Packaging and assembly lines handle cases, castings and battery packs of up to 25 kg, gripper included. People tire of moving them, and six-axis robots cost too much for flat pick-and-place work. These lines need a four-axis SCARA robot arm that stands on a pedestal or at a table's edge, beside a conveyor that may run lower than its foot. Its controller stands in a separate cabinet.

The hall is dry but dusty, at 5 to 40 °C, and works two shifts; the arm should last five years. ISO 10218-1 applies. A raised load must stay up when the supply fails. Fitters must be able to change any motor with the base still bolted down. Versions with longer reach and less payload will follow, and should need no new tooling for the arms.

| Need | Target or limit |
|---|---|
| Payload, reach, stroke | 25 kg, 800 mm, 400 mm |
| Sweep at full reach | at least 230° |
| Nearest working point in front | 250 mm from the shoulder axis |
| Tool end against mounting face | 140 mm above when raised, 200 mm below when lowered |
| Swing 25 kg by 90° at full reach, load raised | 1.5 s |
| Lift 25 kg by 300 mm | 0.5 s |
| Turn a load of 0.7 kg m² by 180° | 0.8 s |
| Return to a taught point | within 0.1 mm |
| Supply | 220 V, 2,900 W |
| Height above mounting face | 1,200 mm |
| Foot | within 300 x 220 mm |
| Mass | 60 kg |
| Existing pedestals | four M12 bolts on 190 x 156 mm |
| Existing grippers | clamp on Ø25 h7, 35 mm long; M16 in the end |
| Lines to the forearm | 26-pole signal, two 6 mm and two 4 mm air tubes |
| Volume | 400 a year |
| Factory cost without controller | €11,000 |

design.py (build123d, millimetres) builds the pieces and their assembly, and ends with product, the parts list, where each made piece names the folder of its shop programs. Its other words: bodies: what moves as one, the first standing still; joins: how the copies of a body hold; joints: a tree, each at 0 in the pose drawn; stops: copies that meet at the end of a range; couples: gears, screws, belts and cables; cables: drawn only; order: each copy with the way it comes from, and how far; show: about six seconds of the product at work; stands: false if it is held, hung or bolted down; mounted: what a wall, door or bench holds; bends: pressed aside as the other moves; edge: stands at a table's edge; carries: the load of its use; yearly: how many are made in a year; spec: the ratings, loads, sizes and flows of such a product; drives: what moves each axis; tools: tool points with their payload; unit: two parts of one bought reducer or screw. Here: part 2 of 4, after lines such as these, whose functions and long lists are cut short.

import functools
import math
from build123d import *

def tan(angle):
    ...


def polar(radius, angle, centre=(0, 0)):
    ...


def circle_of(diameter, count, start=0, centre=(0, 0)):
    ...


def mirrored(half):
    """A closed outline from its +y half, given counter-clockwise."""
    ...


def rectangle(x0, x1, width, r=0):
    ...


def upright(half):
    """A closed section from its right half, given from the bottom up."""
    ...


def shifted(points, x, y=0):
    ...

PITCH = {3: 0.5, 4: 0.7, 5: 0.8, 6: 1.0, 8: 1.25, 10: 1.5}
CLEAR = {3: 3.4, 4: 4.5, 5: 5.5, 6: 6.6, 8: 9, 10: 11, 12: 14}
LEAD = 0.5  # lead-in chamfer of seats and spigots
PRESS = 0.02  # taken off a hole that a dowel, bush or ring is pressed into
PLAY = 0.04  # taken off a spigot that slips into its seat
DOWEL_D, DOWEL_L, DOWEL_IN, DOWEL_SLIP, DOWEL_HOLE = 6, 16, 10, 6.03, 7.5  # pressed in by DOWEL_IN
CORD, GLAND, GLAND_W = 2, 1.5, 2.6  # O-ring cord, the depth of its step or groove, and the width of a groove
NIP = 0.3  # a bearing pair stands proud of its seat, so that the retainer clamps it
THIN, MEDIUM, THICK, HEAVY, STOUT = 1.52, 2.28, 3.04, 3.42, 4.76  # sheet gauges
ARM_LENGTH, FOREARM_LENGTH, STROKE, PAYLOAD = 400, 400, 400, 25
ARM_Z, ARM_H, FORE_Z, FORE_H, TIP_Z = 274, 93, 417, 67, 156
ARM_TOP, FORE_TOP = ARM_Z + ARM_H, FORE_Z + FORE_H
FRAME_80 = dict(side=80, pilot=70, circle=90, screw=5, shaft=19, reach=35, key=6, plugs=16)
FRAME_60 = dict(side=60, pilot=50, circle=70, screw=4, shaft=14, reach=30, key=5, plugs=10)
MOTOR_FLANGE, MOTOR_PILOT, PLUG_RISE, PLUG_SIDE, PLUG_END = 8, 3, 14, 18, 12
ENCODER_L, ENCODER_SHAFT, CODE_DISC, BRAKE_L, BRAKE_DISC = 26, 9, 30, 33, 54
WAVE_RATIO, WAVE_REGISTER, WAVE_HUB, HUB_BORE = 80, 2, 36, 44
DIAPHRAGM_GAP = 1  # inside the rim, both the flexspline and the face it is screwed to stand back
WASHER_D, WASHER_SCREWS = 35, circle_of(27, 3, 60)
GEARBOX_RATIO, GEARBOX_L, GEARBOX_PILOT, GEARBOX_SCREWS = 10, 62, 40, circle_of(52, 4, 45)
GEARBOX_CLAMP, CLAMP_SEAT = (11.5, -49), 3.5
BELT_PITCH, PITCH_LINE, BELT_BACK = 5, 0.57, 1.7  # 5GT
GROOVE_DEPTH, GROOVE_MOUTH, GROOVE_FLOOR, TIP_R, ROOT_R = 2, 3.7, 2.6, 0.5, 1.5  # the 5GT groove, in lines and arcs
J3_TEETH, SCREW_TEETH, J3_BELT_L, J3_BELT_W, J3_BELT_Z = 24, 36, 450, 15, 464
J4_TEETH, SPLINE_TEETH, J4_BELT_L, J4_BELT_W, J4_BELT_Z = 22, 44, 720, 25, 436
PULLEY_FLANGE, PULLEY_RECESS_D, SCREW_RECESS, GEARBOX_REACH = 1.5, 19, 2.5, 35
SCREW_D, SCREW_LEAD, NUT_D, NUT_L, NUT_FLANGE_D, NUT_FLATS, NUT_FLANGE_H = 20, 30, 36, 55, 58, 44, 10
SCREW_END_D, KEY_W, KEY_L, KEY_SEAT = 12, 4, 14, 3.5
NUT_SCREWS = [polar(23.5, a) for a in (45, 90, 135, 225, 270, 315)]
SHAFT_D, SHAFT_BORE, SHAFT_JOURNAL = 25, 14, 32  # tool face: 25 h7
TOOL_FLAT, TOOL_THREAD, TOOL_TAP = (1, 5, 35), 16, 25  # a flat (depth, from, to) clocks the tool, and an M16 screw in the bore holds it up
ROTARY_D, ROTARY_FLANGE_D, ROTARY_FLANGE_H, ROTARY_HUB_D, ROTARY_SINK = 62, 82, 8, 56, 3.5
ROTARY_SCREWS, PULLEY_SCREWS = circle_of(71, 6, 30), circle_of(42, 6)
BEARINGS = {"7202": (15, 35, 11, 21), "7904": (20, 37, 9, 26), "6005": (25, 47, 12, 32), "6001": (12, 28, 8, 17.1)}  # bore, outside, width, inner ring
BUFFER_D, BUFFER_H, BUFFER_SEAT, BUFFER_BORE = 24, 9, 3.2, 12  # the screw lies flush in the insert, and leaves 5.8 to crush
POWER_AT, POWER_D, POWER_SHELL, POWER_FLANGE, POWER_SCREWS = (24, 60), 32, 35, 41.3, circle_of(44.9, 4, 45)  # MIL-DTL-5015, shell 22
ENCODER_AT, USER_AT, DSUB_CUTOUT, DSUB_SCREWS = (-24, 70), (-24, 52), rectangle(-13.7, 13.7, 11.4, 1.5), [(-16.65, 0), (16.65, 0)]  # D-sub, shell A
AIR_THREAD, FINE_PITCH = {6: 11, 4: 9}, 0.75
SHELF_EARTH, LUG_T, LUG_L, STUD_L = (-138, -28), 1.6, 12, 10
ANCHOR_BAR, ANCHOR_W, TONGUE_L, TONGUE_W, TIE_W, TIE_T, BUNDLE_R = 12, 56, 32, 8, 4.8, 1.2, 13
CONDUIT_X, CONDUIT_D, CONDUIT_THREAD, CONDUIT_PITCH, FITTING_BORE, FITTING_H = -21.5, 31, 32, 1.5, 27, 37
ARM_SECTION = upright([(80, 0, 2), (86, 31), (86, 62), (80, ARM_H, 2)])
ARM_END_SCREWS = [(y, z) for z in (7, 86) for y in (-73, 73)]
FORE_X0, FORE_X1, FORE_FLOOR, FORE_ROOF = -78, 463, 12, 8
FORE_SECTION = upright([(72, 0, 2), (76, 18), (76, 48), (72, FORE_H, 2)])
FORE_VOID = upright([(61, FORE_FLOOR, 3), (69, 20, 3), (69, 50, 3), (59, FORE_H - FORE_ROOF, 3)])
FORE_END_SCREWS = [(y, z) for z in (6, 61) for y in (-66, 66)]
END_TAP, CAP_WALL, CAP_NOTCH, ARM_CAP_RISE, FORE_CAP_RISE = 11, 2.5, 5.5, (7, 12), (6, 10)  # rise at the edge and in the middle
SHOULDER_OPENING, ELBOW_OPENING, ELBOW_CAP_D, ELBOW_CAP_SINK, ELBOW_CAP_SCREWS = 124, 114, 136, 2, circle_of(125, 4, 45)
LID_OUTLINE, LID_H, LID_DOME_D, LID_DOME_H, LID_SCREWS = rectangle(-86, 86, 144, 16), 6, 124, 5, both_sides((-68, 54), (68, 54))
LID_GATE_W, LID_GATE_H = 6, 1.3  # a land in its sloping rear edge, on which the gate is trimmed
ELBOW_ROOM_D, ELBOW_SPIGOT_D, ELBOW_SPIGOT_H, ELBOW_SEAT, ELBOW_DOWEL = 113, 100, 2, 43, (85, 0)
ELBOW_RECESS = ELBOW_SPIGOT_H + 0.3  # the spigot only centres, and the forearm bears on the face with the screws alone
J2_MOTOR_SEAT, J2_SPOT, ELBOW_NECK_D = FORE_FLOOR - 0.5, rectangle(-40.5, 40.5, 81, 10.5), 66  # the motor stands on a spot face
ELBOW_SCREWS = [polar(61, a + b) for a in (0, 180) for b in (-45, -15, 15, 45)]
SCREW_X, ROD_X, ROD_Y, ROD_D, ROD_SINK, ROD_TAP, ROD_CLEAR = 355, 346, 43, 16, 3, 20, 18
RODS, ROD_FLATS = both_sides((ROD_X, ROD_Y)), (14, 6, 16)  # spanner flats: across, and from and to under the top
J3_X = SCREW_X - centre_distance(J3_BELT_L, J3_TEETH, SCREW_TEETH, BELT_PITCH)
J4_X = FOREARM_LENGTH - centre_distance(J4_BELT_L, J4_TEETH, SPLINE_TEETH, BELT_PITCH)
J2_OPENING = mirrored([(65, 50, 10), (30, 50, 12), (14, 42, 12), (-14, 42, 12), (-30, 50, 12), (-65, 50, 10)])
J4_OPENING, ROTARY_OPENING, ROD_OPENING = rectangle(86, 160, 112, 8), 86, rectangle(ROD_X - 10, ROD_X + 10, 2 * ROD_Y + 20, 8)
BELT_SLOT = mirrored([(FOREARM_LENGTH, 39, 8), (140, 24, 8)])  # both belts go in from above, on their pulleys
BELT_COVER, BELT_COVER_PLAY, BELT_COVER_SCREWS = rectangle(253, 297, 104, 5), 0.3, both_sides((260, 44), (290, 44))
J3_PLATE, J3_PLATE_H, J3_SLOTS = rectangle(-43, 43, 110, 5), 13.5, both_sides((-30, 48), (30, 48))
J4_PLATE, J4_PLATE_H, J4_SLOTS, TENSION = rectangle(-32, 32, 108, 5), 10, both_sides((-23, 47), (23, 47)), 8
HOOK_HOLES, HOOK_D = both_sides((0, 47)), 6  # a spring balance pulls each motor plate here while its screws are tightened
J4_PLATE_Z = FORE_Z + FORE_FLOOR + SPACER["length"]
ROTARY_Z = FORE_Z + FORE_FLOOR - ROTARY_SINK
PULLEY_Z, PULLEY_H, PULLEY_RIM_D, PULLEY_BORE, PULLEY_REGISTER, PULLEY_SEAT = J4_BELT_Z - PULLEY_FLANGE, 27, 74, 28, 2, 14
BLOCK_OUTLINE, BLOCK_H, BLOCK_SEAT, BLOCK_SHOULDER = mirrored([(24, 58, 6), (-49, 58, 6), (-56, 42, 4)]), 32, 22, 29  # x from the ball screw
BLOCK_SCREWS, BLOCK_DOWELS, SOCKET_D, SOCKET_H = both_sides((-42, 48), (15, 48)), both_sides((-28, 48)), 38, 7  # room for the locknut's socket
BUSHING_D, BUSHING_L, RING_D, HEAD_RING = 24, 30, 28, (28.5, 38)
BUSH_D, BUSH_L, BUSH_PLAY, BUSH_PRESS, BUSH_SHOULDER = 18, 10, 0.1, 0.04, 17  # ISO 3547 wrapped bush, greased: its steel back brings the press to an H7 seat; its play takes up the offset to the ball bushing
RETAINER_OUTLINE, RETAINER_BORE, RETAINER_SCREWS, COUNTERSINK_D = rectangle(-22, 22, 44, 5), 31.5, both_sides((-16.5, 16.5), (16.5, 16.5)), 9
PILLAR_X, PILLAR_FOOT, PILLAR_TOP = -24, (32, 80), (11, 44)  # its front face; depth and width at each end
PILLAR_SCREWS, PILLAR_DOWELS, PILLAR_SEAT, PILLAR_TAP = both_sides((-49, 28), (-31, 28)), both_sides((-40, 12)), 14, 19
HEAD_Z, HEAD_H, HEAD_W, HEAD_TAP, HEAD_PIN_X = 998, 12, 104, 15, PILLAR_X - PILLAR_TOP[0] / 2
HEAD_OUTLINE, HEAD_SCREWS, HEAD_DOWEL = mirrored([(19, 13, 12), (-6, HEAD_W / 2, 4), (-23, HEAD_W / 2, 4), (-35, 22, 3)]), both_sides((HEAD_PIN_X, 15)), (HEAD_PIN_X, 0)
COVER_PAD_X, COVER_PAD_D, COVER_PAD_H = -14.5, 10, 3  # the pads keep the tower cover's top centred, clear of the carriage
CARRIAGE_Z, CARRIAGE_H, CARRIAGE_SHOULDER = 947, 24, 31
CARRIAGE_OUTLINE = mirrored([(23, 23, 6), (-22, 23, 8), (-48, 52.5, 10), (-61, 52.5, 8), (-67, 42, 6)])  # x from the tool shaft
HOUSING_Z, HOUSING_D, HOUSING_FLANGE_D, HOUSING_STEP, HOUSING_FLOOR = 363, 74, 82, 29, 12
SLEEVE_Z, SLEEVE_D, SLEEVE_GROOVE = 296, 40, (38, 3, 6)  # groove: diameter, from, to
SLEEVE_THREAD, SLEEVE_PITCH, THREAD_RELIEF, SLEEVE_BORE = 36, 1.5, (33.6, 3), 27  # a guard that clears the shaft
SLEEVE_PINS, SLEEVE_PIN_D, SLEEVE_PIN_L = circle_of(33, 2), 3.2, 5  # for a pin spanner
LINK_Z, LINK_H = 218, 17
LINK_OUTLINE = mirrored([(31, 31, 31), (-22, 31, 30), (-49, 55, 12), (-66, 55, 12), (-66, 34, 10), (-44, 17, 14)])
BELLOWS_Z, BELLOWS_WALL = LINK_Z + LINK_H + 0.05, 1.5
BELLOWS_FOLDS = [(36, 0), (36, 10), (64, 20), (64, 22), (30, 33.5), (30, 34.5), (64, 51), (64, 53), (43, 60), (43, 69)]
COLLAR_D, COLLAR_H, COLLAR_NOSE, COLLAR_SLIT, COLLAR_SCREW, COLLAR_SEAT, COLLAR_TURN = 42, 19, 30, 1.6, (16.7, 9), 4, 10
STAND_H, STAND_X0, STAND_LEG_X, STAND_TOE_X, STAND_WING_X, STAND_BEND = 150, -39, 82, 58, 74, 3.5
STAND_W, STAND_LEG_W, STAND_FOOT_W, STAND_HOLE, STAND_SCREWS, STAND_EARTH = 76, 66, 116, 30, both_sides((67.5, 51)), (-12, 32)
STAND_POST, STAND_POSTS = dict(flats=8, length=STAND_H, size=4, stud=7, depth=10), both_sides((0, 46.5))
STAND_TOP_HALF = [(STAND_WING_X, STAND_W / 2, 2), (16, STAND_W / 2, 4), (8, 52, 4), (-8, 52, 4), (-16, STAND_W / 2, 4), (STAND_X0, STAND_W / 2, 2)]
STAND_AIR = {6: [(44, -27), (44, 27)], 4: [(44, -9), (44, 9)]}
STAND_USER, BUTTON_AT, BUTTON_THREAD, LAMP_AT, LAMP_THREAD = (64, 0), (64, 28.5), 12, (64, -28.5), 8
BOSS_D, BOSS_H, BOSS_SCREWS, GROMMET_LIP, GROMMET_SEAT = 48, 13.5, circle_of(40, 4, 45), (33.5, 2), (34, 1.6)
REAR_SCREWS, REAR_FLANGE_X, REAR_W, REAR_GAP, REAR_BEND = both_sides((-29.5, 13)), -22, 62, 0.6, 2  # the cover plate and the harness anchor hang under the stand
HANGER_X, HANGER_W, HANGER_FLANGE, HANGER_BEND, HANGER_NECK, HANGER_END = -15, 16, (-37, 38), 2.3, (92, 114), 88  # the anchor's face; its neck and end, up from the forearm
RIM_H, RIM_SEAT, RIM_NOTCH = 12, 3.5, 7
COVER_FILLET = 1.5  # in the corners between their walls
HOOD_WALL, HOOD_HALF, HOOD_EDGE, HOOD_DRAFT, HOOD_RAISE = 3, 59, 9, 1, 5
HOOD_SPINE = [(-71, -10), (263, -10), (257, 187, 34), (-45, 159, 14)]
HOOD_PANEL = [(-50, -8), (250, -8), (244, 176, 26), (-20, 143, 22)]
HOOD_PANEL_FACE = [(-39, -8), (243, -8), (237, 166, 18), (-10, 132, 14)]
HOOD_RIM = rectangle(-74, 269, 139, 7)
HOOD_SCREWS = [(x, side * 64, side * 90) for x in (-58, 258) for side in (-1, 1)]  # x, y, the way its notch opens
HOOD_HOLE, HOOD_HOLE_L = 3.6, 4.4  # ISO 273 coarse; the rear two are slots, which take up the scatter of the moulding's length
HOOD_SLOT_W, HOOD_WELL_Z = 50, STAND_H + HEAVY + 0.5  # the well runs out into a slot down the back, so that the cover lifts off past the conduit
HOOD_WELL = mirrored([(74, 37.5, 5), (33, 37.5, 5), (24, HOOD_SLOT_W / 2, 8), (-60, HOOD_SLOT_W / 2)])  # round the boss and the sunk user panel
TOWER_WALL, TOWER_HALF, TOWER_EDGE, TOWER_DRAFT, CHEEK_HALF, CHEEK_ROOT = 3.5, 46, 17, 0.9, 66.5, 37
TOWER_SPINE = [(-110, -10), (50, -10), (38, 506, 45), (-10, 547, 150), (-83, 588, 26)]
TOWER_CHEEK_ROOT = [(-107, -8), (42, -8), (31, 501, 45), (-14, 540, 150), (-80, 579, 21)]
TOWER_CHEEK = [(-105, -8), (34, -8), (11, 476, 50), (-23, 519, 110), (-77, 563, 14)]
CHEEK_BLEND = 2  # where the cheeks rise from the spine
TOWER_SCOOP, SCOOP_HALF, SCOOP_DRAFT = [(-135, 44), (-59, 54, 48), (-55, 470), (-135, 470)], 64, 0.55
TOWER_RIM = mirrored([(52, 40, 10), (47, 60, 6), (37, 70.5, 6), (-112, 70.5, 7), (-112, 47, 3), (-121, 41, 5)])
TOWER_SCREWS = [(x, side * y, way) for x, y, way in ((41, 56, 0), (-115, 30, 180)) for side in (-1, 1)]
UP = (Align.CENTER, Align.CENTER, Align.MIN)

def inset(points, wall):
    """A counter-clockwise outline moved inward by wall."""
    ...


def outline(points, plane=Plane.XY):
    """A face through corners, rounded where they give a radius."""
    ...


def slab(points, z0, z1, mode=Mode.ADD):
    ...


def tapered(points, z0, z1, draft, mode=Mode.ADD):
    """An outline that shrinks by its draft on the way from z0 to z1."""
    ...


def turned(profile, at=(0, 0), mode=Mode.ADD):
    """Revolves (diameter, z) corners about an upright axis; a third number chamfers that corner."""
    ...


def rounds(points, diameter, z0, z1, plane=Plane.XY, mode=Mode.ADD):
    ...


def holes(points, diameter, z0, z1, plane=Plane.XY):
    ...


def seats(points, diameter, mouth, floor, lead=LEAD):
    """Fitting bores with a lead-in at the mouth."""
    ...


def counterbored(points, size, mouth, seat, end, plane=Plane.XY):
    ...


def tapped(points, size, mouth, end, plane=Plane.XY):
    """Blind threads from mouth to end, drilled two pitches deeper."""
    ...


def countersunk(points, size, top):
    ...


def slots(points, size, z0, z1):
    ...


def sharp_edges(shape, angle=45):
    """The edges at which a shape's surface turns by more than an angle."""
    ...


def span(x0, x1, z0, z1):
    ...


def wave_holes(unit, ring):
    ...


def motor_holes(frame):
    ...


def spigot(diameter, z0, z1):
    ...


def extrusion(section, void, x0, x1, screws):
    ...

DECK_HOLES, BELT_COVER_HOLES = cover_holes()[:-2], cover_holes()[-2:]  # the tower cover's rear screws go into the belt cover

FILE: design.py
def make_forearm():
    tool, roof = [(FOREARM_LENGTH, 0)], FORE_H - FORE_ROOF
    with BuildPart() as part:
        extrusion(FORE_SECTION, FORE_VOID, FORE_X0, FORE_X1, FORE_END_SCREWS)
        seats([(0, 0)], ELBOW_SPIGOT_D, 0, ELBOW_RECESS)
        slab(J2_SPOT, J2_MOTOR_SEAT, FORE_FLOOR, Mode.SUBTRACT)
        seats([(0, 0)], FRAME_80["pilot"], J2_MOTOR_SEAT, 0)
        holes(motor_holes(FRAME_80), 5, 0, FORE_FLOOR)
        holes(ELBOW_SCREWS, CLEAR[6], 0, FORE_FLOOR)
        holes([ELBOW_DOWEL], DOWEL_SLIP, 0, FORE_FLOOR)
        holes(shifted(J4_SLOTS, J4_X), 5, 0, FORE_FLOOR)
        holes(tool, ROTARY_FLANGE_D + 2, FORE_FLOOR, FORE_FLOOR - ROTARY_SINK)
        seats(tool, ROTARY_D, FORE_FLOOR - ROTARY_SINK, 0)
        holes(shifted(ROTARY_SCREWS, FOREARM_LENGTH), CLEAR[4], 0, FORE_FLOOR)
        seats(RODS, BUSH_D, 0, BUSH_L)
        holes(RODS, BUSH_SHOULDER, 0, FORE_FLOOR)
        for opening in (J2_OPENING, J4_OPENING, BELT_SLOT, ROD_OPENING):
            slab(opening, roof, FORE_H, Mode.SUBTRACT)
        holes(tool, ROTARY_OPENING, roof, FORE_H)
        slab(inset(BELT_COVER, -BELT_COVER_PLAY), FORE_H - HEAVY, FORE_H, Mode.SUBTRACT)
        holes(shifted(J3_SLOTS, J3_X) + STAND_SCREWS, 5, roof, FORE_H)
        holes(STAND_POSTS + BELT_COVER_SCREWS, 4, roof, FORE_H)
        holes(shifted(BLOCK_SCREWS, SCREW_X), 6, roof, FORE_H)
        holes(shifted(BLOCK_DOWELS, SCREW_X), DOWEL_SLIP, roof, FORE_H)
        holes(DECK_HOLES, 3, roof - 7, FORE_H)
    return part.part


def make_belt_cover():
    """Lies flush in the forearm's top, and closes the belts' slot between the two covers."""
    with BuildPart() as part:
        slab(BELT_COVER, 0, HEAVY)
        countersunk(BELT_COVER_SCREWS, 4, HEAVY)
        holes(BELT_COVER_HOLES, 3, 0, HEAVY)
    return part.part


def end_cap_body(section, screws, rise, wall):
    """An end cap's crowned body with notched corners, or with its wall the room behind it."""
    (edge, middle), (y0, z0), (y1, z1) = rise, screws[0], screws[-1]
    half, height = max(p[0] for p in section), max(p[1] for p in section)
    radius = (half**2 + (middle - edge) ** 2) / (2 * (middle - edge))
    with BuildPart() as part:
        tapered(inset(section, wall), 0, middle + 1, 2)
        with Locations(Pos(0, height / 2, middle - radius) * Rot(90, 0, 0)):
            Cylinder(radius - wall, 2 * height, mode=Mode.INTERSECT)
        for y, z in screws:
            ways = math.copysign(1, y), math.copysign(1, z - height / 2)
            notch = shifted(rectangle(-20, 20, 40, 4), y + ways[0] * (20 - CAP_NOTCH), z + ways[1] * (20 - CAP_NOTCH))
            tapered(inset(notch, -wall), -1 if wall else CAP_WALL, middle + 1, -2, Mode.SUBTRACT)
        if wall:
            fillet([e for e in sharp_edges(part.part) if e.center().Z > 1], wall / 2)
        else:
            ears = part.faces().filter_by(Plane.XY).group_by(Axis.Z)[1]
            walls = [e for face in part.faces() if face.center().Z > CAP_WALL + 1 and face.bounding_box().min.Z > 1 for e in face.edges()]
            fillet([e for e in ears.edges() if e in walls], CAP_WALL / 2)
    return part.part


def end_cap(section, screws, rise):
    with BuildPart() as part:
        add(end_cap_body(section, screws, rise, 0))
        add(end_cap_body(section, screws, rise, CAP_WALL), mode=Mode.SUBTRACT)
        holes(screws, CLEAR[4], 0, CAP_WALL)
    return part.part


def make_arm_end_cap():
    return end_cap(ARM_SECTION, ARM_END_SCREWS, ARM_CAP_RISE)


def make_forearm_end_cap():
    return end_cap(FORE_SECTION, FORE_END_SCREWS, FORE_CAP_RISE)


def lid_body(wall):
    radius = (LID_DOME_D**2 / 4 + LID_DOME_H**2) / (2 * LID_DOME_H)
    with BuildPart() as part:
        tapered(inset(LID_OUTLINE, wall * 1.1), 0, LID_H - wall, 25)
        fillet(part.faces().sort_by(Axis.Z)[-1].edges(), 4 - wall)
        with BuildSketch(Plane.XZ):
            with Locations((0, LID_H + LID_DOME_H - radius)):
                Circle(radius - wall)
            Polygon(*span(0, LID_DOME_D / 2 + 2, 1, 20), align=None, mode=Mode.INTERSECT)
        revolve(axis=Axis.Z)
        with Locations(*[(x, y, 0 if wall else CAP_WALL) for x, y in LID_SCREWS]):
            Cone(3.4 + wall, 3.7 + wall, LID_H, align=UP, mode=Mode.SUBTRACT)
        if not wall:
            rear = LID_OUTLINE[1][0]
            tapered(rectangle(rear, rear + 2, LID_GATE_W), 0, LID_GATE_H, 3)
    return part.part


def make_shoulder_cap():
    with BuildPart() as part:
        add(lid_body(0))
        add(lid_body(CAP_WALL), mode=Mode.SUBTRACT)
        holes(LID_SCREWS, CLEAR[3], 0, CAP_WALL)
    return part.part


def make_elbow_cap():
    with BuildPart() as part:
        Cylinder(ELBOW_CAP_D / 2, THIN, align=UP)
        holes(ELBOW_CAP_SCREWS, CLEAR[4], 0, THIN)
    return part.part


# ---------------------------------------------------------------- lift and tool drive
def make_lift_motor_plate():
    with BuildPart() as part:
        slab(J3_PLATE, 0, J3_PLATE_H)
        seats([(0, 0)], FRAME_80["pilot"], J3_PLATE_H, 0)
        holes(motor_holes(FRAME_80), 5, 0, J3_PLATE_H)
        slots(J3_SLOTS, 5, 0, J3_PLATE_H)
        holes(HOOK_HOLES, HOOK_D, 0, J3_PLATE_H)
    return part.part


def make_gearbox_plate():
    with BuildPart() as part:
        slab(J4_PLATE, 0, J4_PLATE_H)
        seats([(0, 0)], GEARBOX_PILOT, J4_PLATE_H, 0)
        counterbored(GEARBOX_SCREWS, 5, 0, 5.5, J4_PLATE_H)
        slots(J4_SLOTS, 5, 0, J4_PLATE_H)
        holes(HOOK_HOLES, HOOK_D, 0, J4_PLATE_H)
    return part.part


def make_spline_housing():
    top = FORE_Z - HOUSING_Z
    with BuildPart() as part:
        turned([(SLEEVE_THREAD, 0), (HOUSING_D, 0, 1), (HOUSING_D, HOUSING_STEP), (HOUSING_FLANGE_D, HOUSING_STEP, LEAD), (HOUSING_FLANGE_D, top, LEAD), (ROTARY_D, top, LEAD), (ROTARY_D, HOUSING_FLOOR), (SLEEVE_THREAD, HOUSING_FLOOR)])
        tapped(ROTARY_SCREWS, 4, top, top - 10)
    return part.part


def make_sleeve():
    shoulder, (groove, low, high), (relief, wide) = HOUSING_Z - SLEEVE_Z, SLEEVE_GROOVE, THREAD_RELIEF
    with BuildPart() as part:
        turned([(SLEEVE_BORE, 0, LEAD), (SLEEVE_D, 0, 1), (SLEEVE_D, low), (groove, low), (groove, high), (SLEEVE_D, high), (SLEEVE_D, shoulder), (relief, shoulder), (relief, shoulder + wide), (SLEEVE_THREAD, shoulder + wide),
                (SLEEVE_THREAD, shoulder + HOUSING_FLOOR, 1), (SLEEVE_BORE, shoulder + HOUSING_FLOOR)])
        holes(SLEEVE_PINS, SLEEVE_PIN_D, 0, SLEEVE_PIN_L)
    return part.part


def bellows_inside():
    """The folds from within, bottom to top, with the bead that sits in the sleeve's groove."""
    skin = [(d / 2, z) for d, z in BELLOWS_FOLDS]
    (groove, low, high), lift = SLEEVE_GROOVE, SLEEVE_Z - BELLOWS_Z
    inner = [(2 * r, z) for r, z, _ in inset([(0, 0), *skin, (0, skin[-1][1])], BELLOWS_WALL)[2:-2]]
    return [(inner[0][0], 0), *inner, (SLEEVE_D, lift + low - 0.8), (groove + 0.2, lift + low + 0.2), (groove + 0.2, lift + high - 0.8), (SLEEVE_D, lift + high + 0.8), (SLEEVE_D, skin[-1][1])]


def make_bellows():
    """A boot on the sleeve, clear of the tool shaft; the link plate comes up to it at the top of the stroke."""
    with BuildPart() as part:
        turned(BELLOWS_FOLDS + bellows_inside()[::-1])
    return part.part


def make_tower_foot():
    rods, (_, outside, width, _) = shifted(RODS, -SCREW_X), BEARINGS["7202"]
    with BuildPart() as part:
        slab(BLOCK_OUTLINE, 0, BLOCK_H)
        seats([(0, 0)], outside, BLOCK_H, BLOCK_H + NIP - 2 * width)
        holes([(0, 0)], BLOCK_SHOULDER, 0, BLOCK_H)
        holes([(0, 0)], SOCKET_D, 0, SOCKET_H)
        tapped(RETAINER_SCREWS, 4, BLOCK_H, BLOCK_H - 9)
        seats(rods, BUSHING_D - PRESS, 0, BUSHING_L)
        holes(rods, ROD_CLEAR, 0, BLOCK_H)
        counterbored(BLOCK_SCREWS, 6, BLOCK_H, BLOCK_SEAT, 0)
        holes(BLOCK_DOWELS, DOWEL_D - PRESS, 0, DOWEL_IN)
        holes(PILLAR_DOWELS, DOWEL_D - PRESS, BLOCK_H, BLOCK_H - DOWEL_IN)
        counterbored(PILLAR_SCREWS, 6, 0, PILLAR_SEAT, BLOCK_H)
    return part.part


def make_bearing_retainer():
    with BuildPart() as part:
        slab(RETAINER_OUTLINE, 0, STOUT)
        holes([(0, 0)], RETAINER_BORE, 0, STOUT)
        countersunk(RETAINER_SCREWS, 4, STOUT)
    return part.part


PILLAR_Z = FORE_TOP + BLOCK_H
PILLAR_L = HEAD_Z - PILLAR_Z
ROD_Z = LINK_Z + LINK_H - ROD_SINK
ROD_L = CARRIAGE_Z + ROD_SINK - ROD_Z


def make_tower_pillar():
    """It tapers with the cover. With it, screw and head first sway at about 85 Hz; the screw turns at 67 a second at most."""
    with BuildPart() as part:
        loft([outline(rectangle(PILLAR_X - depth, PILLAR_X, width), Plane.XY.offset(z)) for (depth, width), z in ((PILLAR_FOOT, 0), (PILLAR_TOP, PILLAR_L))], ruled=True)
        tapped(PILLAR_SCREWS, 6, 0, PILLAR_TAP)
        holes(PILLAR_DOWELS, DOWEL_SLIP, 0, DOWEL_HOLE)
        tapped(HEAD_SCREWS, 5, PILLAR_L, PILLAR_L - HEAD_TAP)
        holes([HEAD_DOWEL], DOWEL_D - PRESS, PILLAR_L, PILLAR_L - DOWEL_IN)
    return part.part


def make_tower_head():
    _, outside, width, _ = BEARINGS["6001"]
    with BuildPart() as part:
        slab(HEAD_OUTLINE, 0, HEAD_H)
        seats([(0, 0)], outside, 0, width + 1)
        holes([(0, 0)], outside - 5, 0, HEAD_H)
        holes([HEAD_DOWEL], DOWEL_SLIP, 0, HEAD_H)
        holes(HEAD_SCREWS, CLEAR[5], 0, HEAD_H)
    return part.part


def make_carriage():
    rods, nut, (_, outside, width, _) = shifted(RODS, -FOREARM_LENGTH), SCREW_X - FOREARM_LENGTH, BEARINGS["7904"]
    with BuildPart() as part:
        slab(CARRIAGE_OUTLINE, 0, CARRIAGE_H)
        seats([(0, 0)], outside, CARRIAGE_H, CARRIAGE_H + NIP - 2 * width)
        holes([(0, 0)], CARRIAGE_SHOULDER, 0, CARRIAGE_H)
        tapped(RETAINER_SCREWS, 4, CARRIAGE_H, CARRIAGE_H - 9)
        seats([(nut, 0)], NUT_D, 0, CARRIAGE_H)
        tapped(shifted(NUT_SCREWS, nut), 6, 0, 12)
        seats(rods, ROD_D + PLAY, 0, ROD_SINK)
        holes(rods, CLEAR[10], 0, CARRIAGE_H)
    return part.part


def make_link_plate():
    rods, (_, outside, width, _) = shifted(RODS, -FOREARM_LENGTH), BEARINGS["6005"]
    with BuildPart() as part:
        slab(LINK_OUTLINE, 0, LINK_H)
        seats([(0, 0)], outside - PRESS, 0, width)
        holes([(0, 0)], outside - 7, width, width + 1)
        holes([(0, 0)], SHAFT_D + 2, 0, LINK_H)
        seats(rods, ROD_D + PLAY, LINK_H, LINK_H - ROD_SINK)
        holes(rods, CLEAR[10], 0, LINK_H)
    return part.part


def make_shaft_collar():
    with BuildPart() as part:
        turned([(SHAFT_D, 0, LEAD), (COLLAR_D, 0, LEAD), (COLLAR_D, COLLAR_H - 1, LEAD), (COLLAR_NOSE, COLLAR_H - 1), (COLLAR_NOSE, COLLAR_H), (SHAFT_D, COLLAR_H, LEAD)])
        slab(rectangle(0, COLLAR_D, COLLAR_SLIT), 0, COLLAR_H, Mode.SUBTRACT)
        counterbored([COLLAR_SCREW], 4, COLLAR_D, COLLAR_SEAT, 0, Plane.XZ)
        holes([COLLAR_SCREW], 4, 0, -COLLAR_D, Plane.XZ)
    return part.part


# ---------------------------------------------------------------- conduit stand
def stand_threads():
    small = [(at, 3, PITCH[3]) for at in shifted([(y, x) for x, y in DSUB_SCREWS], *STAND_USER)] + [(at, 4, PITCH[4]) for at in REAR_SCREWS]
    return small + [(BUTTON_AT, BUTTON_THREAD, FINE_PITCH), (LAMP_AT, LAMP_THREAD, FINE_PITCH)] + [(at, AIR_THREAD[tube], FINE_PITCH) for tube, places in STAND_AIR.items() for at in places]


def stand_cutout():
    return shifted([(-y, x, r) for x, y, r in DSUB_CUTOUT], *STAND_USER)


def make_conduit_stand():
    top, back = STAND_H + HEAVY, STAND_LEG_X + HEAVY
    with BuildPart() as part:
        channel = [(STAND_WING_X, 0), (back, 0, STAND_BEND + HEAVY), (back, top, STAND_BEND + HEAVY), (STAND_WING_X, top), (STAND_WING_X, STAND_H), (STAND_LEG_X, STAND_H, STAND_BEND), (STAND_LEG_X, HEAVY, STAND_BEND), (STAND_WING_X, HEAVY)]
        extrude(outline(channel, Plane.XZ), STAND_LEG_W / 2, both=True)
        slab(rectangle(STAND_TOE_X, STAND_WING_X, STAND_FOOT_W, 2), 0, HEAVY)
        slab(mirrored(STAND_TOP_HALF), STAND_H, top)
        holes(STAND_SCREWS, CLEAR[5], 0, HEAVY)
        holes([(0, 0)], STAND_HOLE, STAND_H, top)
        holes(BOSS_SCREWS, CLEAR[3], STAND_H, top)
        holes(STAND_POSTS, CLEAR[4], STAND_H, top)
        holes([STAND_EARTH], 4, STAND_H, top)
        slab(stand_cutout(), STAND_H, top, Mode.SUBTRACT)
        for at, size, _ in stand_threads():
            holes([at], size, STAND_H, top)
    return part.part


REAR_LEAN = math.degrees(math.atan2(HOOD_SPINE[-1][0] - HOOD_SPINE[0][0], HOOD_SPINE[-1][1] - HOOD_SPINE[0][1]))
REAR_CORNER = HOOD_SPINE[0][0] + (STAND_H - HOOD_SPINE[0][1]) * tan(REAR_LEAN) + (HOOD_WALL + REAR_GAP) / math.cos(math.radians(REAR_LEAN))
REAR_LEG = round((STAND_H - REAR_GAP) / math.cos(math.radians(REAR_LEAN)))


def make_cover_plate():
    """Closes the slot in the motor cover's back from within, and stays when the cover is lifted."""
    corner = (REAR_CORNER, STAND_H)
    toe = polar(REAR_LEG, 270 - REAR_LEAN, corner)
    inner = (REAR_CORNER + THIN * tan((90 - REAR_LEAN) / 2), STAND_H - THIN)
    section = [(REAR_FLANGE_X, STAND_H), (*corner, REAR_BEND + THIN), toe, polar(THIN, -REAR_LEAN, toe), (*inner, REAR_BEND), (REAR_FLANGE_X, STAND_H - THIN)]
    with BuildPart() as part:
        extrude(outline(section, Plane.XZ), REAR_W / 2, both=True)
        holes(REAR_SCREWS, CLEAR[4], STAND_H - THIN, STAND_H)
    return part.part


HANGER_Z = STAND_H - THIN - MEDIUM


def hanger_tongue():
    """Half of the tongue's lower end, as (across, up) from the bottom."""
    low, high = HANGER_NECK
    return [(HANGER_W / 2, HANGER_END, 1.5), (HANGER_W / 2, low, 1.5), (TONGUE_W / 2, low), (TONGUE_W / 2, high), (HANGER_W / 2, high, 1.5)]


def make_harness_anchor():
    """The harness is tied to its neck; above the ties the cores lie loose, and twist all along the conduit."""
    (back, width), top, root, face = HANGER_FLANGE, HANGER_Z + MEDIUM, HANGER_Z - HANGER_BEND - 2, HANGER_X - MEDIUM
    with BuildPart() as part:
        slab(rectangle(back, REAR_FLANGE_X, width, 2), HANGER_Z, top)
        knee = [(REAR_FLANGE_X, top), (REAR_FLANGE_X, HANGER_Z), (face, HANGER_Z, HANGER_BEND), (face, root), (HANGER_X, root), (HANGER_X, top, HANGER_BEND + MEDIUM)]
        extrude(outline(knee, Plane.XZ), HANGER_W / 2, both=True)
        extrude(outline(upright([*hanger_tongue(), (HANGER_W / 2, root)]), Plane.YZ.offset(face)), MEDIUM, dir=(1, 0, 0))
        holes(REAR_SCREWS, CLEAR[4], HANGER_Z, top)
    return part.part


def make_conduit_boss():
    with BuildPart() as part:
        turned([(CONDUIT_THREAD, 0), (BOSS_D, 0, LEAD), (BOSS_D, BOSS_H, LEAD), (CONDUIT_THREAD, BOSS_H)])
        holes([(0, 0)], GROMMET_SEAT[0], 0, GROMMET_SEAT[1])
        tapped(BOSS_SCREWS, 3, 0, 8)
    return part.part


# ---------------------------------------------------------------- covers
def flank(half, draft):
    """The plane of a cover's +y side, leaning in by its draft."""
    return Plane((0, half, 0), (1, 0, 0), (0, -1, -tan(draft)))


def spine(profile, half, draft, edge, wall):
    with BuildPart() as part:
        extrude(outline(inset(profile, wall), Plane.XZ), half + 5, both=True)
        split(bisect_by=flank(half - wall, draft), keep=Keep.TOP)
        split(bisect_by=Plane((0, wall - half, 0), (1, 0, 0), (0, 1, -tan(draft))), keep=Keep.TOP)
        sides = part.faces().sort_by(Axis.Y)
        fillet([e for face in (sides[0], sides[-1]) for e in face.edges() if e.center().Z > 5], edge - wall)
    return part.part


def cheek(root, root_plane, face, face_plane, edge):
    """A raised side panel with bevelled flanks."""
    with BuildPart() as part:
        loft([outline(root, root_plane), outline(face, face_plane)], ruled=True)
        fillet([e for e in part.faces().sort_by(Axis.Y)[-1].edges() if e.center().Z > 5], edge)
    return part.part


def rim(points, screws, wall):
    """A cover's stepped foot, with a notch and a seat for each screw."""
    with BuildPart() as part:
        tapered(inset(points, wall), 0, RIM_H - wall, 4)
        if not wall:
            chamfer(part.faces().sort_by(Axis.Z)[-1].edges(), 1.5)
        for x, y, way in screws:
            notch = inset(rectangle(-RIM_NOTCH / 2, 15, RIM_NOTCH, 3), -wall * 0.6)
            low = -1 if wall else RIM_SEAT
            sections = [outline(notch, Plane.XY.offset(low)), outline(inset(notch, -0.3), Plane.XY.offset(RIM_H + 1))]
            loft([Pos(x, y) * Rot(0, 0, way) * s for s in sections], ruled=True, mode=Mode.SUBTRACT)
        if wall:
            fillet([e for e in sharp_edges(part.part) if e.center().Z > 1], COVER_FILLET)
    return part.part


@functools.cache
def hood_body(wall):
    """The motor cover's outer body, or with its wall the room inside."""
    panel = cheek(inset(HOOD_PANEL, wall * 0.3 - 1), flank(HOOD_HALF - wall - 0.5, HOOD_DRAFT), inset(HOOD_PANEL_FACE, wall * 0.3), flank(HOOD_HALF + HOOD_RAISE - wall, HOOD_DRAFT), 8 - wall)
    with BuildPart() as part:
        add([spine(HOOD_SPINE, HOOD_HALF, HOOD_DRAFT, HOOD_EDGE, wall), panel, panel.mirror(Plane.XZ), rim(HOOD_RIM, HOOD_SCREWS, wall)])
        split(bisect_by=Plane.XY, keep=Keep.TOP)
        tapered(inset(HOOD_WELL, -wall * 0.8), HOOD_WELL_Z, HOOD_WELL_Z + 30, -2, Mode.SUBTRACT)
        if wall:  # rounds the root of the well's lip
            below = split(bisect_by=Plane.XY.offset(HOOD_WELL_Z), keep=Keep.BOTTOM, mode=Mode.PRIVATE)
            split(bisect_by=Plane.XY.offset(HOOD_WELL_Z), keep=Keep.TOP)
            fillet([e for e in sharp_edges(part.part) if e.center().Z > HOOD_WELL_Z + 1], COVER_FILLET)
            add(below)
    return part.part


@functools.cache
def tower_body(wall):
    with BuildPart() as side:
        add(cheek(inset(TOWER_CHEEK_ROOT, wall * 0.75), flank(CHEEK_ROOT - wall, TOWER_DRAFT), inset(TOWER_CHEEK, wall * 0.75), flank(CHEEK_HALF - wall, TOWER_DRAFT), 7 - wall))
        step = inset(TOWER_SCOOP, -wall * 0.4)
        loft([outline(step, flank(SCOOP_HALF - wall, SCOOP_DRAFT)), outline(inset(step, -8), flank(SCOOP_HALF - wall + 6, SCOOP_DRAFT))], ruled=True, mode=Mode.SUBTRACT)
    with BuildPart() as part:
        add([spine(TOWER_SPINE, TOWER_HALF, TOWER_DRAFT, TOWER_EDGE, wall), side.part, side.part.mirror(Plane.XZ)])
        split(bisect_by=Plane.XY.offset(RIM_H / 2), keep=Keep.TOP)
        fillet([e for e in sharp_edges(part.part, 15) if e.center().Z > RIM_H and abs(e.center().Y) < TOWER_HALF], CHEEK_BLEND + wall)
        add(rim(TOWER_RIM, TOWER_SCREWS, wall))
    return part.part


def cover(body, wall, screws, hole):
    with BuildPart() as part:
        add(body(0))
        add(body(wall), mode=Mode.SUBTRACT)
        holes([(x, y) for x, y, _ in screws], hole, 0, RIM_SEAT)
    return part.part

def make_motor_cover():
    foot = HOOD_SLOT_W + 1 + 2 * HOOD_WELL_Z * tan(HOOD_DRAFT)
    with BuildPart() as part:
        add(cover(hood_body, HOOD_WALL, HOOD_SCREWS[2:], HOOD_HOLE))
        for x, y, _ in HOOD_SCREWS[:2]:
            slab(shifted(rectangle(-HOOD_HOLE_L / 2, HOOD_HOLE_L / 2, HOOD_HOLE, HOOD_HOLE / 2), x, y), 0, RIM_SEAT, Mode.SUBTRACT)
        tapered(rectangle(FORE_X0 - 10, -20, foot), 0, HOOD_WELL_Z, HOOD_DRAFT, Mode.SUBTRACT)
    return part.part


def make_tower_cover():
    return cover(tower_body, TOWER_WALL, TOWER_SCREWS, CLEAR[3])


# ---------------------------------------------------------------- bought drives
def key_on(shaft, width, z0, z1, mode=Mode.ADD):
    """A parallel key, or its way, toward +x."""
    slab(rectangle(0, key_top(shaft, width), width), z0, z1, mode)


def key_top(shaft, width):
    return shaft / 2 + width / 2 - 0.5


def motor_plugs(frame, length, brake=0):
    """The middles of a motor's encoder plug, power plug and brake plug."""
    y = frame["side"] / 2 + PLUG_RISE - 6
    return (frame["plugs"], y, -length - brake - PLUG_END), (-frame["plugs"], y, PLUG_END - length), (0, y, -length - brake / 2)


def plug_block(frame, x, y, z):
    slab(shifted(rectangle(-PLUG_SIDE / 2, PLUG_SIDE / 2, PLUG_RISE + 12, 1), x, frame["side"] / 2 + PLUG_RISE / 2 - 6), z - PLUG_SIDE / 2, z + PLUG_SIDE / 2)


def motor_section(frame):
    """Square, with its corners cut away for the screws."""
    half, corner = frame["side"] / 2, frame["circle"] / 2 * math.sqrt(0.5) - frame["screw"] - 1
    return upright([(corner, -half), (corner, -corner, 4), (half, -corner), (half, corner), (corner, corner, 4), (corner, half)])


def make_stator(frame, length):
    half = frame["side"] / 2
    with BuildPart() as part:
        slab(rectangle(-half, half, 2 * half, frame["screw"] * 2), -MOTOR_FLANGE, 0)
        slab(motor_section(frame), -length, -MOTOR_FLANGE)
        spigot(frame["pilot"], 0, MOTOR_PILOT)
        plug_block(frame, *motor_plugs(frame, length)[1])
        holes(motor_holes(frame), CLEAR[frame["screw"]], -MOTOR_FLANGE, 0)
        holes([(0, 0)], frame["shaft"] + 0.1, MOTOR_PILOT, -length)
        holes([(0, 0)], half + 1, -18, 14 - length)
    return part.part


def make_brake(frame, length):
    """Spring-applied; its plates close on the rotor's friction disc."""
    with BuildPart() as part:
        slab(motor_section(frame), -length - BRAKE_L, -length)
        plug_block(frame, *motor_plugs(frame, length, BRAKE_L)[2])
        holes([(0, 0)], frame["shaft"] + 0.1, -length, -length - BRAKE_L)
        holes([(0, 0)], BRAKE_DISC + 2, -length - 5.8, -length - 10.2)
    return part.part


def make_encoder(frame, length, brake=0):
    """A 23-bit multi-turn encoder under its cap."""
    top, diameter = -length - brake, frame["side"] - 12
    with BuildPart() as part:
        turned([(0, top - ENCODER_L), (diameter, top - ENCODER_L, 3), (diameter, top), (0, top)])
        plug_block(frame, *motor_plugs(frame, length, brake)[0])
        holes([(0, 0)], ENCODER_SHAFT + 0.1, top, top - 10)
        holes([(0, 0)], CODE_DISC + 2, top - 10, top - 14)
    return part.part


def make_rotor(frame, length, brake=0, keyed=True):
    """Shaft and magnets, with the encoder's code disc and the brake's friction disc."""
    shaft, magnets, end = frame["shaft"], frame["side"] / 2, -length - brake
    with BuildPart() as part:
        turned([(0, end - 13), (CODE_DISC, end - 13), (CODE_DISC, end - 11), (ENCODER_SHAFT, end - 11), (ENCODER_SHAFT, end + 0.1), (shaft, end + 0.1), (shaft, 14.5 - length), (magnets, 14.5 - length),
                (magnets, -18.5), (shaft, -18.5), (shaft, frame["reach"], LEAD), (0, frame["reach"])])
        if brake:
            rounds([(0, 0)], BRAKE_DISC, -length - 6, -length - 10)
        if keyed:
            key_on(shaft, frame["key"], 8, frame["reach"] - 2)
            holes([(0, 0)], 6, frame["reach"], frame["reach"] - 16)
    return part.part


def make_circular_spline(unit):
    """With the inner ring of the crossed roller bearing; its mounting face lies at z = 0."""
    race, top = (unit["step"] + unit["height"] - 4) / 2, unit["height"] - 4.1
    with BuildPart() as part:
        turned([(unit["flex"], 0), (unit["spline"] - PLAY, 0, LEAD), (unit["spline"] - PLAY, race - 4), (unit["spline"] + 8, race), (unit["spline"] - PLAY, race + 4), (unit["spline"] - PLAY, top), (unit["flex"], top)])
        holes(wave_holes(unit, "spline"), unit["screw"], 0, 14)
    return part.part


def make_flexspline(unit):
    """With the outer ring of the crossed roller bearing; the O-ring's groove lies in the rigid rim."""
    race, top, bore = (unit["step"] + unit["height"] - 4) / 2, unit["height"], unit["spline"] + 0.1
    groove, diaphragm = [unit["rim_ring"] + CORD + side * GLAND_W for side in (1, -1)], top - DIAPHRAGM_GAP
    with BuildPart() as part:
        turned([(bore, unit["step"]), (unit["outer"] - PLAY, unit["step"], LEAD), (unit["outer"] - PLAY, top, LEAD), (groove[0], top), (groove[0], top - GLAND), (groove[1], top - GLAND), (groove[1], top),
                (unit["rim"], top), (unit["rim"], diaphragm), (unit["flex"] - 2, diaphragm), (unit["flex"] - 2, 2), (unit["flex"] - 0.2, 2), (unit["flex"] - 0.2, top - 4),
                (bore, top - 4), (bore, race + 4), (bore + 8, race), (bore, race - 4)])
        holes(wave_holes(unit, "outer"), unit["screw"], top, top - 14)
    return part.part


def make_wave_generator(unit, shaft_end):
    """Its hub ends flush with the motor's shaft, at z = shaft_end."""
    plug, frame = unit["flex"] - 2.1, FRAME_80
    with BuildPart() as part:
        rounds([(0, 0)], plug, 3, 15)
        holes([(0, 0)], WASHER_D + 4, shaft_end, 30)
        rounds([(0, 0)], WAVE_HUB, shaft_end - 20, shaft_end)
        rounds([(0, 0)], plug - 16, 0, 4)
        seats([(0, 0)], frame["shaft"], shaft_end - 20, shaft_end)
        key_on(frame["shaft"], frame["key"], shaft_end - 20, shaft_end, Mode.SUBTRACT)
        holes(WASHER_SCREWS, 3, shaft_end, shaft_end - 10)
    return part.part


def make_gearbox_case():
    """Output face at z = 0, motor flange below."""
    frame, half = FRAME_60, FRAME_60["side"] / 2
    with BuildPart() as part:
        rounds([(0, 0)], frame["side"], 0, 22 - GEARBOX_L)
        slab(rectangle(-half, half, 2 * half, 6), -GEARBOX_L, 22 - GEARBOX_L)
        spigot(GEARBOX_PILOT, 0, MOTOR_PILOT)
        holes([(0, 0)], frame["shaft"] + 0.1, -20, MOTOR_PILOT)
        holes([(0, 0)], 40.2, -14, -GEARBOX_L)
        seats([(0, 0)], frame["pilot"], -GEARBOX_L, MOTOR_PILOT + 0.5 - GEARBOX_L)
        holes(GEARBOX_SCREWS, 5, 0, -11)
        holes(motor_holes(frame), 4, -GEARBOX_L, 12 - GEARBOX_L)
        holes([GEARBOX_CLAMP], 9, 0, -half, Plane.XZ)
    return part.part


def make_gearbox_output():
    with BuildPart() as part:
        turned([(0, -27), (40.1, -27), (40.1, -14.1), (FRAME_60["shaft"], -14.1), (FRAME_60["shaft"], GEARBOX_REACH, LEAD), (0, GEARBOX_REACH)])
        key_on(FRAME_60["shaft"], FRAME_60["key"], 10, GEARBOX_REACH - 2)
        holes([(0, 0)], 5, GEARBOX_REACH, GEARBOX_REACH - 12)
    return part.part


def make_gearbox_input():
    """The sun shaft with its clamp hub."""
    with BuildPart() as part:
        turned([(0, -27.2), (40.1, -27.2), (40.1, -36), (22, -36), (22, -42), (36, -42), (36, 6 - GEARBOX_L), (FRAME_60["shaft"], 6 - GEARBOX_L, LEAD), (FRAME_60["shaft"], -31), (0, -31)])
        slab(rectangle(0, 20, 1.5), -GEARBOX_L, -37, Mode.SUBTRACT)
        counterbored([GEARBOX_CLAMP], 4, -20, -CLAMP_SEAT, 0, Plane.XZ)
        holes([GEARBOX_CLAMP], 4, 0, 20, Plane.XZ)
    return part.part


def pulley_d(teeth):
    return round(teeth * BELT_PITCH / math.pi - 2 * PITCH_LINE, 2)


def toothed(teeth):
    """A pulley's outline: grooves with flared flanks, round roots and round tips."""
    tip = pulley_d(teeth) / 2
    half = [(tip - GROOVE_DEPTH, GROOVE_FLOOR / 2, ROOT_R), (math.sqrt(tip**2 - GROOVE_MOUTH**2 / 4), GROOVE_MOUTH / 2, TIP_R)]
    groove = mirrored(half[::-1])[::-1]
    return [(*polar(y, a + 90, polar(x, a)), r) for a in (360 * k / teeth for k in range(teeth)) for x, y, r in groove]


def make_pulley(teeth, belt, bore, key, recess=0, set_screw=True):
    """The end washer lies under it, or in its recess."""
    height, outside = belt + 2 * PULLEY_FLANGE, pulley_d(teeth)
    with BuildPart() as part:
        slab(toothed(teeth), 0, height)
        for z in (0, height - 1):
            rounds([(0, 0)], outside + 5, z, z + 1)
        seats([(0, 0)], bore, height, 0)
        key_on(bore, key, 0, height, Mode.SUBTRACT)
        if recess:
            holes([(0, 0)], PULLEY_RECESS_D, 0, recess)
        if set_screw:
            holes([(0, height / 2)], 4, bore / 2, outside, Plane.YZ)
    return part.part


def make_spline_pulley():
    """Its flange keeps the belt from running down; the belt goes on over its open top."""
    with BuildPart() as part:
        slab(toothed(SPLINE_TEETH), 0, PULLEY_H)
        Cylinder(PULLEY_RIM_D / 2, PULLEY_FLANGE, align=UP)
        holes([(0, 0)], PULLEY_BORE, 0, PULLEY_H)
        seats([(0, 0)], ROTARY_HUB_D, 0, PULLEY_REGISTER)
        counterbored(PULLEY_SCREWS, 4, PULLEY_H, PULLEY_SEAT, 0)
    return part.part


def make_belt(small, large, distance, width):
    """Its back, from the small pulley at the origin to the large one; the teeth are left off."""
    def loop(grow):
        r0, r1 = pulley_d(small) / 2 + grow, pulley_d(large) / 2 + grow
        lean = 90 + math.degrees(math.asin((r1 - r0) / distance))
        with BuildSketch() as sketch:
            with BuildLine():
                first = ThreePointArc(polar(r0, lean), (-r0, 0), polar(r0, -lean))
                second = ThreePointArc(polar(r1, -lean, (distance, 0)), (distance + r1, 0), polar(r1, lean, (distance, 0)))
                Line(first @ 1, second @ 0)
                Line(second @ 1, first @ 0)
            make_face()
        return sketch.sketch

    with BuildPart() as part:
        extrude(loop(BELT_BACK), width, dir=(0, 0, 1))
        extrude(loop(0.02), width, dir=(0, 0, 1), mode=Mode.SUBTRACT)
    return part.part


SCREW_Z = FORE_TOP + BLOCK_H + NIP  # the ball screw's shoulder
SCREW_PULLEY_Z = J3_BELT_Z - PULLEY_FLANGE
SCREW_END = SCREW_PULLEY_Z + SCREW_RECESS + NIP - SCREW_Z  # short of the washer, which clamps the pulley against the shoulder
SCREW_STEP = J3_BELT_Z + J3_BELT_W + PULLEY_FLANGE - SCREW_Z
GEARBOX_RECESS = J4_PLATE_Z + J4_PLATE_H - GEARBOX_REACH - PULLEY_Z
SHAFT_SHOULDER = CARRIAGE_Z + CARRIAGE_H + NIP - 2 * BEARINGS["7904"][2]


def make_ball_screw():
    top, tight = HEAD_Z - SCREW_Z, 12.01  # the head bearing's journal is ground to m5
    with BuildPart() as part:
        turned([(0, SCREW_END), (SCREW_END_D, SCREW_END, LEAD), (SCREW_END_D, SCREW_STEP), (15, SCREW_STEP, LEAD), (15, 0), (SCREW_D, 0), (SCREW_D, top - 1), (16, top - 1), (16, top), (tight, top),
                (tight, top + 10, LEAD), (0, top + 10)])
        slab(rectangle(KEY_SEAT, SCREW_END_D, KEY_W), SCREW_STEP - LEAD - KEY_L, SCREW_STEP - LEAD, Mode.SUBTRACT)
        holes([(0, 0)], 5, SCREW_END, SCREW_END + 12)
    return part.part


def make_key():
    with BuildPart() as part:
        slab(rectangle(KEY_SEAT, KEY_SEAT + KEY_W, KEY_W), 0, KEY_L)
    return part.part


def make_ball_nut():
    """Flange to DIN 69051; its top lies at z = 0."""
    with BuildPart() as part:
        rounds([(0, 0)], NUT_FLANGE_D, -NUT_FLANGE_H, 0)
        slab(rectangle(-NUT_FLATS / 2, NUT_FLATS / 2, 2 * NUT_FLANGE_D), -NUT_FLANGE_H, 0, Mode.INTERSECT)
        spigot(NUT_D, 0, NUT_L - NUT_FLANGE_H)
        holes([(0, 0)], SCREW_D + 0.1, -NUT_FLANGE_H, NUT_L)
        holes(NUT_SCREWS, CLEAR[6], -NUT_FLANGE_H, 0)
    return part.part


BALL_TRACKS = circle_of(SHAFT_D + 1.6, 4, 45)


def make_spline_shaft():
    shoulder, journal, (depth, low, high) = SHAFT_SHOULDER - TIP_Z, BEARINGS["7904"][0], TOOL_FLAT
    with BuildPart() as part:
        turned([(SHAFT_BORE, TOOL_TAP), (TOOL_THREAD, TOOL_TAP), (TOOL_THREAD, 0, LEAD), (SHAFT_D, 0, 1), (SHAFT_D, shoulder, LEAD), (journal, shoulder), (journal, shoulder + SHAFT_JOURNAL, LEAD),
                (SHAFT_BORE, shoulder + SHAFT_JOURNAL)])
        holes(BALL_TRACKS, 4, LINK_Z + LINK_H - TIP_Z, shoulder)
        slab(span(-SHAFT_D / 2, SHAFT_D / 2, SHAFT_D / 2 - depth, SHAFT_D), low, high, Mode.SUBTRACT)
    return part.part


def make_spline_nut():
    """The turning part of the rotary ball spline; z = 0 is the underside of the flange."""
    top = PULLEY_Z + PULLEY_REGISTER - ROTARY_Z
    with BuildPart() as part:
        turned([(SHAFT_D + 0.1, top - 60), (44, top - 60, LEAD), (44, -35), (50, -35), (50, -20), (56, -17), (50, -14), (50, -4), (ROTARY_HUB_D - PLAY, -4), (ROTARY_HUB_D - PLAY, top, LEAD), (SHAFT_D + 0.1, top)])
        rounds(BALL_TRACKS, 3.9, top - 55, top - 5)
        holes(PULLEY_SCREWS, 4, top, top - 11)
    return part.part


def make_spline_bearing():
    with BuildPart() as part:
        turned([(50.1, -35), (ROTARY_D - PLAY, -35, LEAD), (ROTARY_D - PLAY, 0), (ROTARY_FLANGE_D, 0), (ROTARY_FLANGE_D, ROTARY_FLANGE_H), (56.1, ROTARY_FLANGE_H), (56.1, -4.1), (50.1, -4.1), (50.1, -14), (56.1, -17), (50.1, -20)])
        counterbored(ROTARY_SCREWS, 4, ROTARY_FLANGE_H, ROTARY_FLANGE_H - 4.5, 0)
    return part.part


# ---------------------------------------------------------------- bought standard parts
def make_ring(bore, outside, height):
    with BuildPart() as part:
        turned([(bore, 0), (outside, 0, 0.3), (outside, height, 0.3), (bore, height)])
    return part.part


def make_guide_rod():
    flats, high, low = ROD_FLATS
    with BuildPart() as part:
        turned([(0, 0), (ROD_D, 0, 0.8), (ROD_D, ROD_L, 0.8), (0, ROD_L)])
        for side in (-1, 1):
            slab(span(-ROD_D, ROD_D, *sorted((side * flats / 2, side * ROD_D))), ROD_L - low, ROD_L - high, Mode.SUBTRACT)
        tapped([(0, 0)], 10, 0, ROD_TAP)
        tapped([(0, 0)], 10, ROD_L, ROD_L - ROD_TAP)
    return part.part


def make_inner_ring(name):
    bore, _, width, ring = BEARINGS[name]
    return make_ring(bore, ring, width)


def make_outer_ring(name):
    _, outside, width, ring = BEARINGS[name]
    return make_ring(ring + 0.1, outside, width)


def make_locknut(thread, outside, height):
    with BuildPart() as part:
        turned([(thread, 0), (thread + 5.5, 0), (thread + 5.5, 1), (outside, 1), (outside, height, LEAD), (thread, height)])
        with PolarLocations(outside / 2, 4):
            Box(4, 4, 3 * height, mode=Mode.SUBTRACT)
    return part.part


def make_o_ring(bore):
    with BuildPart() as part:
        Torus((bore + CORD) / 2, CORD / 2)
    return part.part


def make_dowel():
    with BuildPart() as part:
        turned([(0, 0), (DOWEL_D, 0, 0.6), (DOWEL_D, DOWEL_L, 0.6), (0, DOWEL_L)])
    return part.part


def make_buffer():
    head = HEADS[SUNK][5][0]
    with BuildPart() as part:
        turned([(CLEAR[5], 0), (BUFFER_D, 0), (BUFFER_D, BUFFER_H, 1), (BUFFER_BORE, BUFFER_H), (BUFFER_BORE, BUFFER_SEAT), (head, BUFFER_SEAT), (CLEAR[5], BUFFER_SEAT - (head - CLEAR[5]) / 2)])
    return part.part


def make_cover_pad():
    with BuildPart() as part:
        turned([(0, 0), (COVER_PAD_D, 0), (COVER_PAD_D, COVER_PAD_H, 2), (0, COVER_PAD_H)])
    return part.part


def hexagon(flats, z0, z1, mode=Mode.ADD):
    slab(circle_of(flats / math.cos(math.radians(30)), 6), z0, z1, mode)


def make_spacer(flats, length, size, stud, depth):
    with BuildPart() as part:
        hexagon(flats, 0, length)
        rounds([(0, 0)], size, -stud, 0)
        holes([(0, 0)], size, length, length - depth)
    return part.part


def make_sealing_cap(port):
    """A steel cup in rubber, open toward the grease."""
    outside, height = port["cap"] + 0.3, port["height"]  # its 0.8 mm skin is squeezed by a fifth; cup and skin are one solid
    with BuildPart() as part:
        turned([(0, 0), (outside, 0, LEAD), (outside, height, LEAD), (outside - 4, height), (outside - 4, 2), (0, 2)])
    return part.part


def make_shaft_plug():
    """Keeps dirt from the work out of the tower."""
    with BuildPart() as part:
        turned([(0, -10), (SHAFT_BORE + 0.5, -10, 1), (SHAFT_BORE + 0.5, 0), (SHAFT_BORE + 4, 0), (SHAFT_BORE + 4, 2, LEAD), (0, 2)])
    return part.part


def make_stud():
    with BuildPart() as part:
        turned([(0, 0), (4, 0), (4, STUD_L, 0.45), (0, STUD_L)])
    return part.part


def make_nut():
    with BuildPart() as part:
        turned([(4, 0), (7, 0), (8.2, 0.45), (8.2, 2.75), (7, 3.2), (4, 3.2)])
        hexagon(7, 0, 3.2, Mode.INTERSECT)
    return part.part


def make_cable_tie():
    """Round the harness, whose middle lies at the origin, and the anchor's tongue behind it."""
    back = -BUNDLE_R - MEDIUM
    loop = mirrored([(BUNDLE_R, BUNDLE_R, 12), (-5, BUNDLE_R, 12), (back, TONGUE_W / 2)])
    with BuildPart() as part:
        slab(inset(loop, -TIE_T), -TIE_W / 2, TIE_W / 2)
        slab(rectangle(back - 4.5, back - TIE_T / 2, 7, 1), -TIE_W / 2, TIE_W / 2)
        slab(loop, -TIE_W / 2, TIE_W / 2, Mode.SUBTRACT)
    return part.part


CAP, BUTTON, SUNK, SET, SEMS = "ISO4762", "ISO7380", "ISO10642", "ISO4026", "cap screw with captive washer"
HEADS = {  # across, high, key
    CAP: {3: (5.5, 3, 2.5), 4: (7, 4, 3), 5: (8.5, 5, 4), 6: (10, 6, 5), 8: (13, 8, 6), 10: (16, 10, 8)},
    BUTTON: {3: (5.7, 1.65, 2), 4: (7.6, 2.2, 2.5), 5: (9.5, 2.75, 3), 6: (10.5, 3.3, 4)}, SUNK: {4: (8.96, 0, 2.5), 5: (11.2, 0, 3)}, SEMS: {5: (8.5, 6, 4)},
}


@functools.cache
def make_screw(standard, size, length):
    across_head, high, key = HEADS[standard][size] if standard in HEADS else (size, 0, size / 2)
    head = {CAP: [(size, 0), (across_head, 0), (across_head, high, size / 12)], BUTTON: [(size, 0), (across_head, 0), (across_head, high * 0.2), (across_head * 0.82, high * 0.65), (across_head * 0.5, high)],
            SUNK: [(size, (size - across_head) / 2), (across_head, 0)], SET: [(size, 0)], SEMS: [(size, 0), (2 * size, 0), (2 * size, 1), (across_head, 1), (across_head, high, size / 12)]}
    under = length - (standard == SEMS)
    with BuildPart() as part:
        turned([(0, -under), (size, -under, size / 10), *head[standard], (0, high)])
        hexagon(key, high - size * (0.5 if standard in (CAP, SEMS) else 0.35), high, Mode.SUBTRACT)
    return part.part


# ---------------------------------------------------------------- bought plugs and fittings: the panel's face lies at z = 0
def make_power_plug():
    with BuildPart() as part:
        slab(rectangle(-POWER_FLANGE / 2, POWER_FLANGE / 2, POWER_FLANGE, 4), 0, 3)
        rounds([(0, 0)], POWER_D, -16, 0)
        rounds([(0, 0)], POWER_SHELL, 3, 22)
        holes([(0, 0)], POWER_SHELL - 5, 6, 22)
        slab(rectangle(POWER_SHELL / 2 - 4, POWER_SHELL / 2 - 1, 3), 6, 22)
        rounds([(0, 0), *circle_of(10, 6), *circle_of(20, 12)], 1.6, 6, 14)
        holes(POWER_SCREWS, 3.2, 0, 3)
    return part.part


def make_earth_lug():
    """A ring terminal on its toothed lock washer, with its barrel toward +x."""
    with BuildPart() as part:
        Cylinder(4.25, LUG_T, align=UP)
        slab(rectangle(0, 7, 4), LUG_T / 2, LUG_T)
        rounds([(0, 2.4)], 4.2, 6, LUG_L, Plane.YZ)
        holes([(0, 0)], 4.3, 0, LUG_T)
    return part.part


def make_dsub():
    shell = upright([(11.5, -4, 2), (12.8, 4, 2)])
    with BuildPart() as part:
        slab(rectangle(-19.6, 19.6, 12.6, 1), 0, 1)
        slab(shell, 1, 7)
        slab(inset(shell, 0.6), 3, 7, Mode.SUBTRACT)
        slab(inset(DSUB_CUTOUT, 0.4), -10, 0)
        holes(DSUB_SCREWS, 3.2, 0, 1)
    return part.part


def make_air_port(tube):
    thread = AIR_THREAD[tube]
    with BuildPart() as part:
        turned([(tube, -16), (thread - 1, -16), (thread - 1, -5), (thread, -5), (thread, 0), (thread + 2, 0), (thread + 2, 7, LEAD), (thread - 1, 7), (thread - 1, 8), (thread + 1, 8), (thread + 1, 9), (tube, 9)])
        rounds([(0, 0)], tube, -6, -2)
        holes([(0, 0)], tube - 2, -6, -2)
    return part.part


def make_panel_light(thread):
    """The body of a lamp or of a push button."""
    with BuildPart() as part:
        turned([(0, -16), (thread - 2, -16), (thread - 2, -10), (thread, -10), (thread, 0), (thread + 2, 0), (thread + 2, 2, LEAD), (thread - 3, 2), (thread - 3, 4, 1), (0, 4)])
    return part.part


def fitting_nut(z):
    """The collar and gland nut that grip the conduit, up to their mouth at z."""
    return [(40, z - 27), (45, z - 27, 1), (45, z - 22, 1), (41, z - 22), (41, z - 20), (45, z - 20, 0.8), (45, z - 16), (43, z - 15), (41.5, z, 2), (CONDUIT_D + 3.5, z), (CONDUIT_D + 3.5, z - 6), (FITTING_BORE, z - 6)]
